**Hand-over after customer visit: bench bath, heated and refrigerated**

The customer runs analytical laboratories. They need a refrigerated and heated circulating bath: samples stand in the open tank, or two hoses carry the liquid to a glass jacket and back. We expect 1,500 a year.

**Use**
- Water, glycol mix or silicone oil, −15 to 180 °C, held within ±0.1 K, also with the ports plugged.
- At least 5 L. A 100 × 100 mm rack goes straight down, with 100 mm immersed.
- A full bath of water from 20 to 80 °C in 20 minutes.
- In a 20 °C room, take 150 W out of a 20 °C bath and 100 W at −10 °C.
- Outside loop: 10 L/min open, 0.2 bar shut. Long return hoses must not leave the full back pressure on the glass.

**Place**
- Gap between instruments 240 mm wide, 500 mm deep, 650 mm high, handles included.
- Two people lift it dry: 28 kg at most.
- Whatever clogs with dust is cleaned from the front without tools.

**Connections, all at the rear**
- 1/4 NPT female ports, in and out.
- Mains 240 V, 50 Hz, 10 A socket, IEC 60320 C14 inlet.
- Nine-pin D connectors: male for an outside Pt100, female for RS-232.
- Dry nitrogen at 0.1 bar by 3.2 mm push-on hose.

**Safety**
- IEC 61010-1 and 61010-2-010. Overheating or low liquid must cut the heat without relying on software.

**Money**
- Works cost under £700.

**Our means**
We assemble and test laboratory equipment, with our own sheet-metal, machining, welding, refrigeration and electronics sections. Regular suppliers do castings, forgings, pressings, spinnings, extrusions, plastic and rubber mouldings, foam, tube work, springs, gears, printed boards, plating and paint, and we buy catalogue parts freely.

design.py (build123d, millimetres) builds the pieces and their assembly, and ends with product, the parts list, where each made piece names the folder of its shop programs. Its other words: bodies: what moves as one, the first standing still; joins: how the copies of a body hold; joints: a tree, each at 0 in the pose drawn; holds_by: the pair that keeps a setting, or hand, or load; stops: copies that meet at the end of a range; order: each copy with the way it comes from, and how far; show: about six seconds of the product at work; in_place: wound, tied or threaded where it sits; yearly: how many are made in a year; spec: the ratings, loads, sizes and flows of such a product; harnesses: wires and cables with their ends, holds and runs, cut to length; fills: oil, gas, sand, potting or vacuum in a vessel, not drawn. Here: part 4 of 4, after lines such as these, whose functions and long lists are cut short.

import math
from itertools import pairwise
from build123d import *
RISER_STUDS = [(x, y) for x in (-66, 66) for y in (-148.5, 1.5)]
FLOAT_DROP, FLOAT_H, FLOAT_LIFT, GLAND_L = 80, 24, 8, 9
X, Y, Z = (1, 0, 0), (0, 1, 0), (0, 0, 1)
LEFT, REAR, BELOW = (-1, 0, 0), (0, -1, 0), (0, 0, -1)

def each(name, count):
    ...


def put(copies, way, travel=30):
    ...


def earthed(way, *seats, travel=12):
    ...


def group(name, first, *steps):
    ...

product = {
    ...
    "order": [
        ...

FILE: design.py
        group("outlet", "Outlet tube-1", put("Port socket-2", REAR)),
        group("head", "Mounting plate-1", put(each("Riser stud", 4) + each("Tube saddle", 2) + ["Bond stud-2"], Z), put("Bond washer-2", Z), *earthed(Z, "plate"), put("@inlet", Z, 140), put("@outlet", Z, 150),
              put(each("Post", 3), BELOW), put(each("Post screw", 3), Z), put(each("Casing stud", 3), BELOW),
              put(["Probe-1", "Limit pocket-1"], BELOW), put(["Float stem-1", "Float-1"], BELOW), put(each("Gland nut", 3), Z),
              put("Heater-1", BELOW, 190), put(each("Heater nut", 2), Z, 60),
              put("Riser-1", Z, 60), put("Purge tube-1", Z, 50), put("@chassis", Z, 210),
              put("Limit bulb-1", Z, 270), {"put": ["Limit capillary-1"], "in_place": "threaded"},  # the phial goes down through the grommet on its soft capillary
              *[{"put": [copy], "path": [[0, 0, 6], [x / 2, 0, 0]]} for copy, (x, y) in zip(each("Riser nut", 4), RISER_STUDS)],
              *[put(copy, BELOW, 70) for copy in (
                  "Top plate-1", "Window band-1", each("Casing spacer", 3), "Impeller-1", "Impeller spacer-1", "Suction plate-1", "Band-1", each("Casing spacer", 6)[3:], "Pressure plate-1",
                  "Neck ring-1", "Impeller-2", "Impeller washer-1", "Impeller nut-1", "Jet band-1", each("Casing spacer", 9)[6:], "Bottom plate-1", each("Casing nut", 3))],
              {"put": ["@power"], "path": [[0, 0, 30], [0, 8, 0], [0, 0, 90]]}, put(each("Power board screw", 4), Z), put("Wire rail-1", Z, 120), put(each("Rail nut", 2), Z),
              put(["Probe connector-1", "Probe connector insert-1"], Y, 12), put(["Serial connector-1", "Serial connector insert-1"], Y, 12), put(each("Jack screw", 4), REAR),
              put(["Breaker-1", "Rocker-1"], REAR, 50), put("Mains inlet-1", REAR), *earthed(Z, "supply", "head"), put("Bond washer-4", Y, 12), *earthed(Y, "panel"), put(each("Port adapter", 2), REAR)),
        # the head comes down over the cabinet's three cores and their sleeve; the cover's earth is pushed on as the cover is lowered
        put("Head gasket-1", Z), put(each("Head limiter", 4), Z), put("@head", Z, 170), put(each("Deck washer", 4), Z, 8), put(each("Dome nut", 4), Z, 8),
        *earthed(Z, "cabinet"), put("@cover", Z, 130), put(each("Cover screw", 4), REAR),
    ],
    "show": [
        {"move": {"rocker": 36}, "seconds": 0.6},
        {"light": True, "seconds": 0.6},
        {"move": {"limit": 120, "float": FLOAT_LIFT}, "seconds": 0.8},
        {"move": {"knob": 360}, "seconds": 1.5},
        {"move": {"pump": -2160, "fan": 2160}, "seconds": 3, "steady": True},
    ],
}
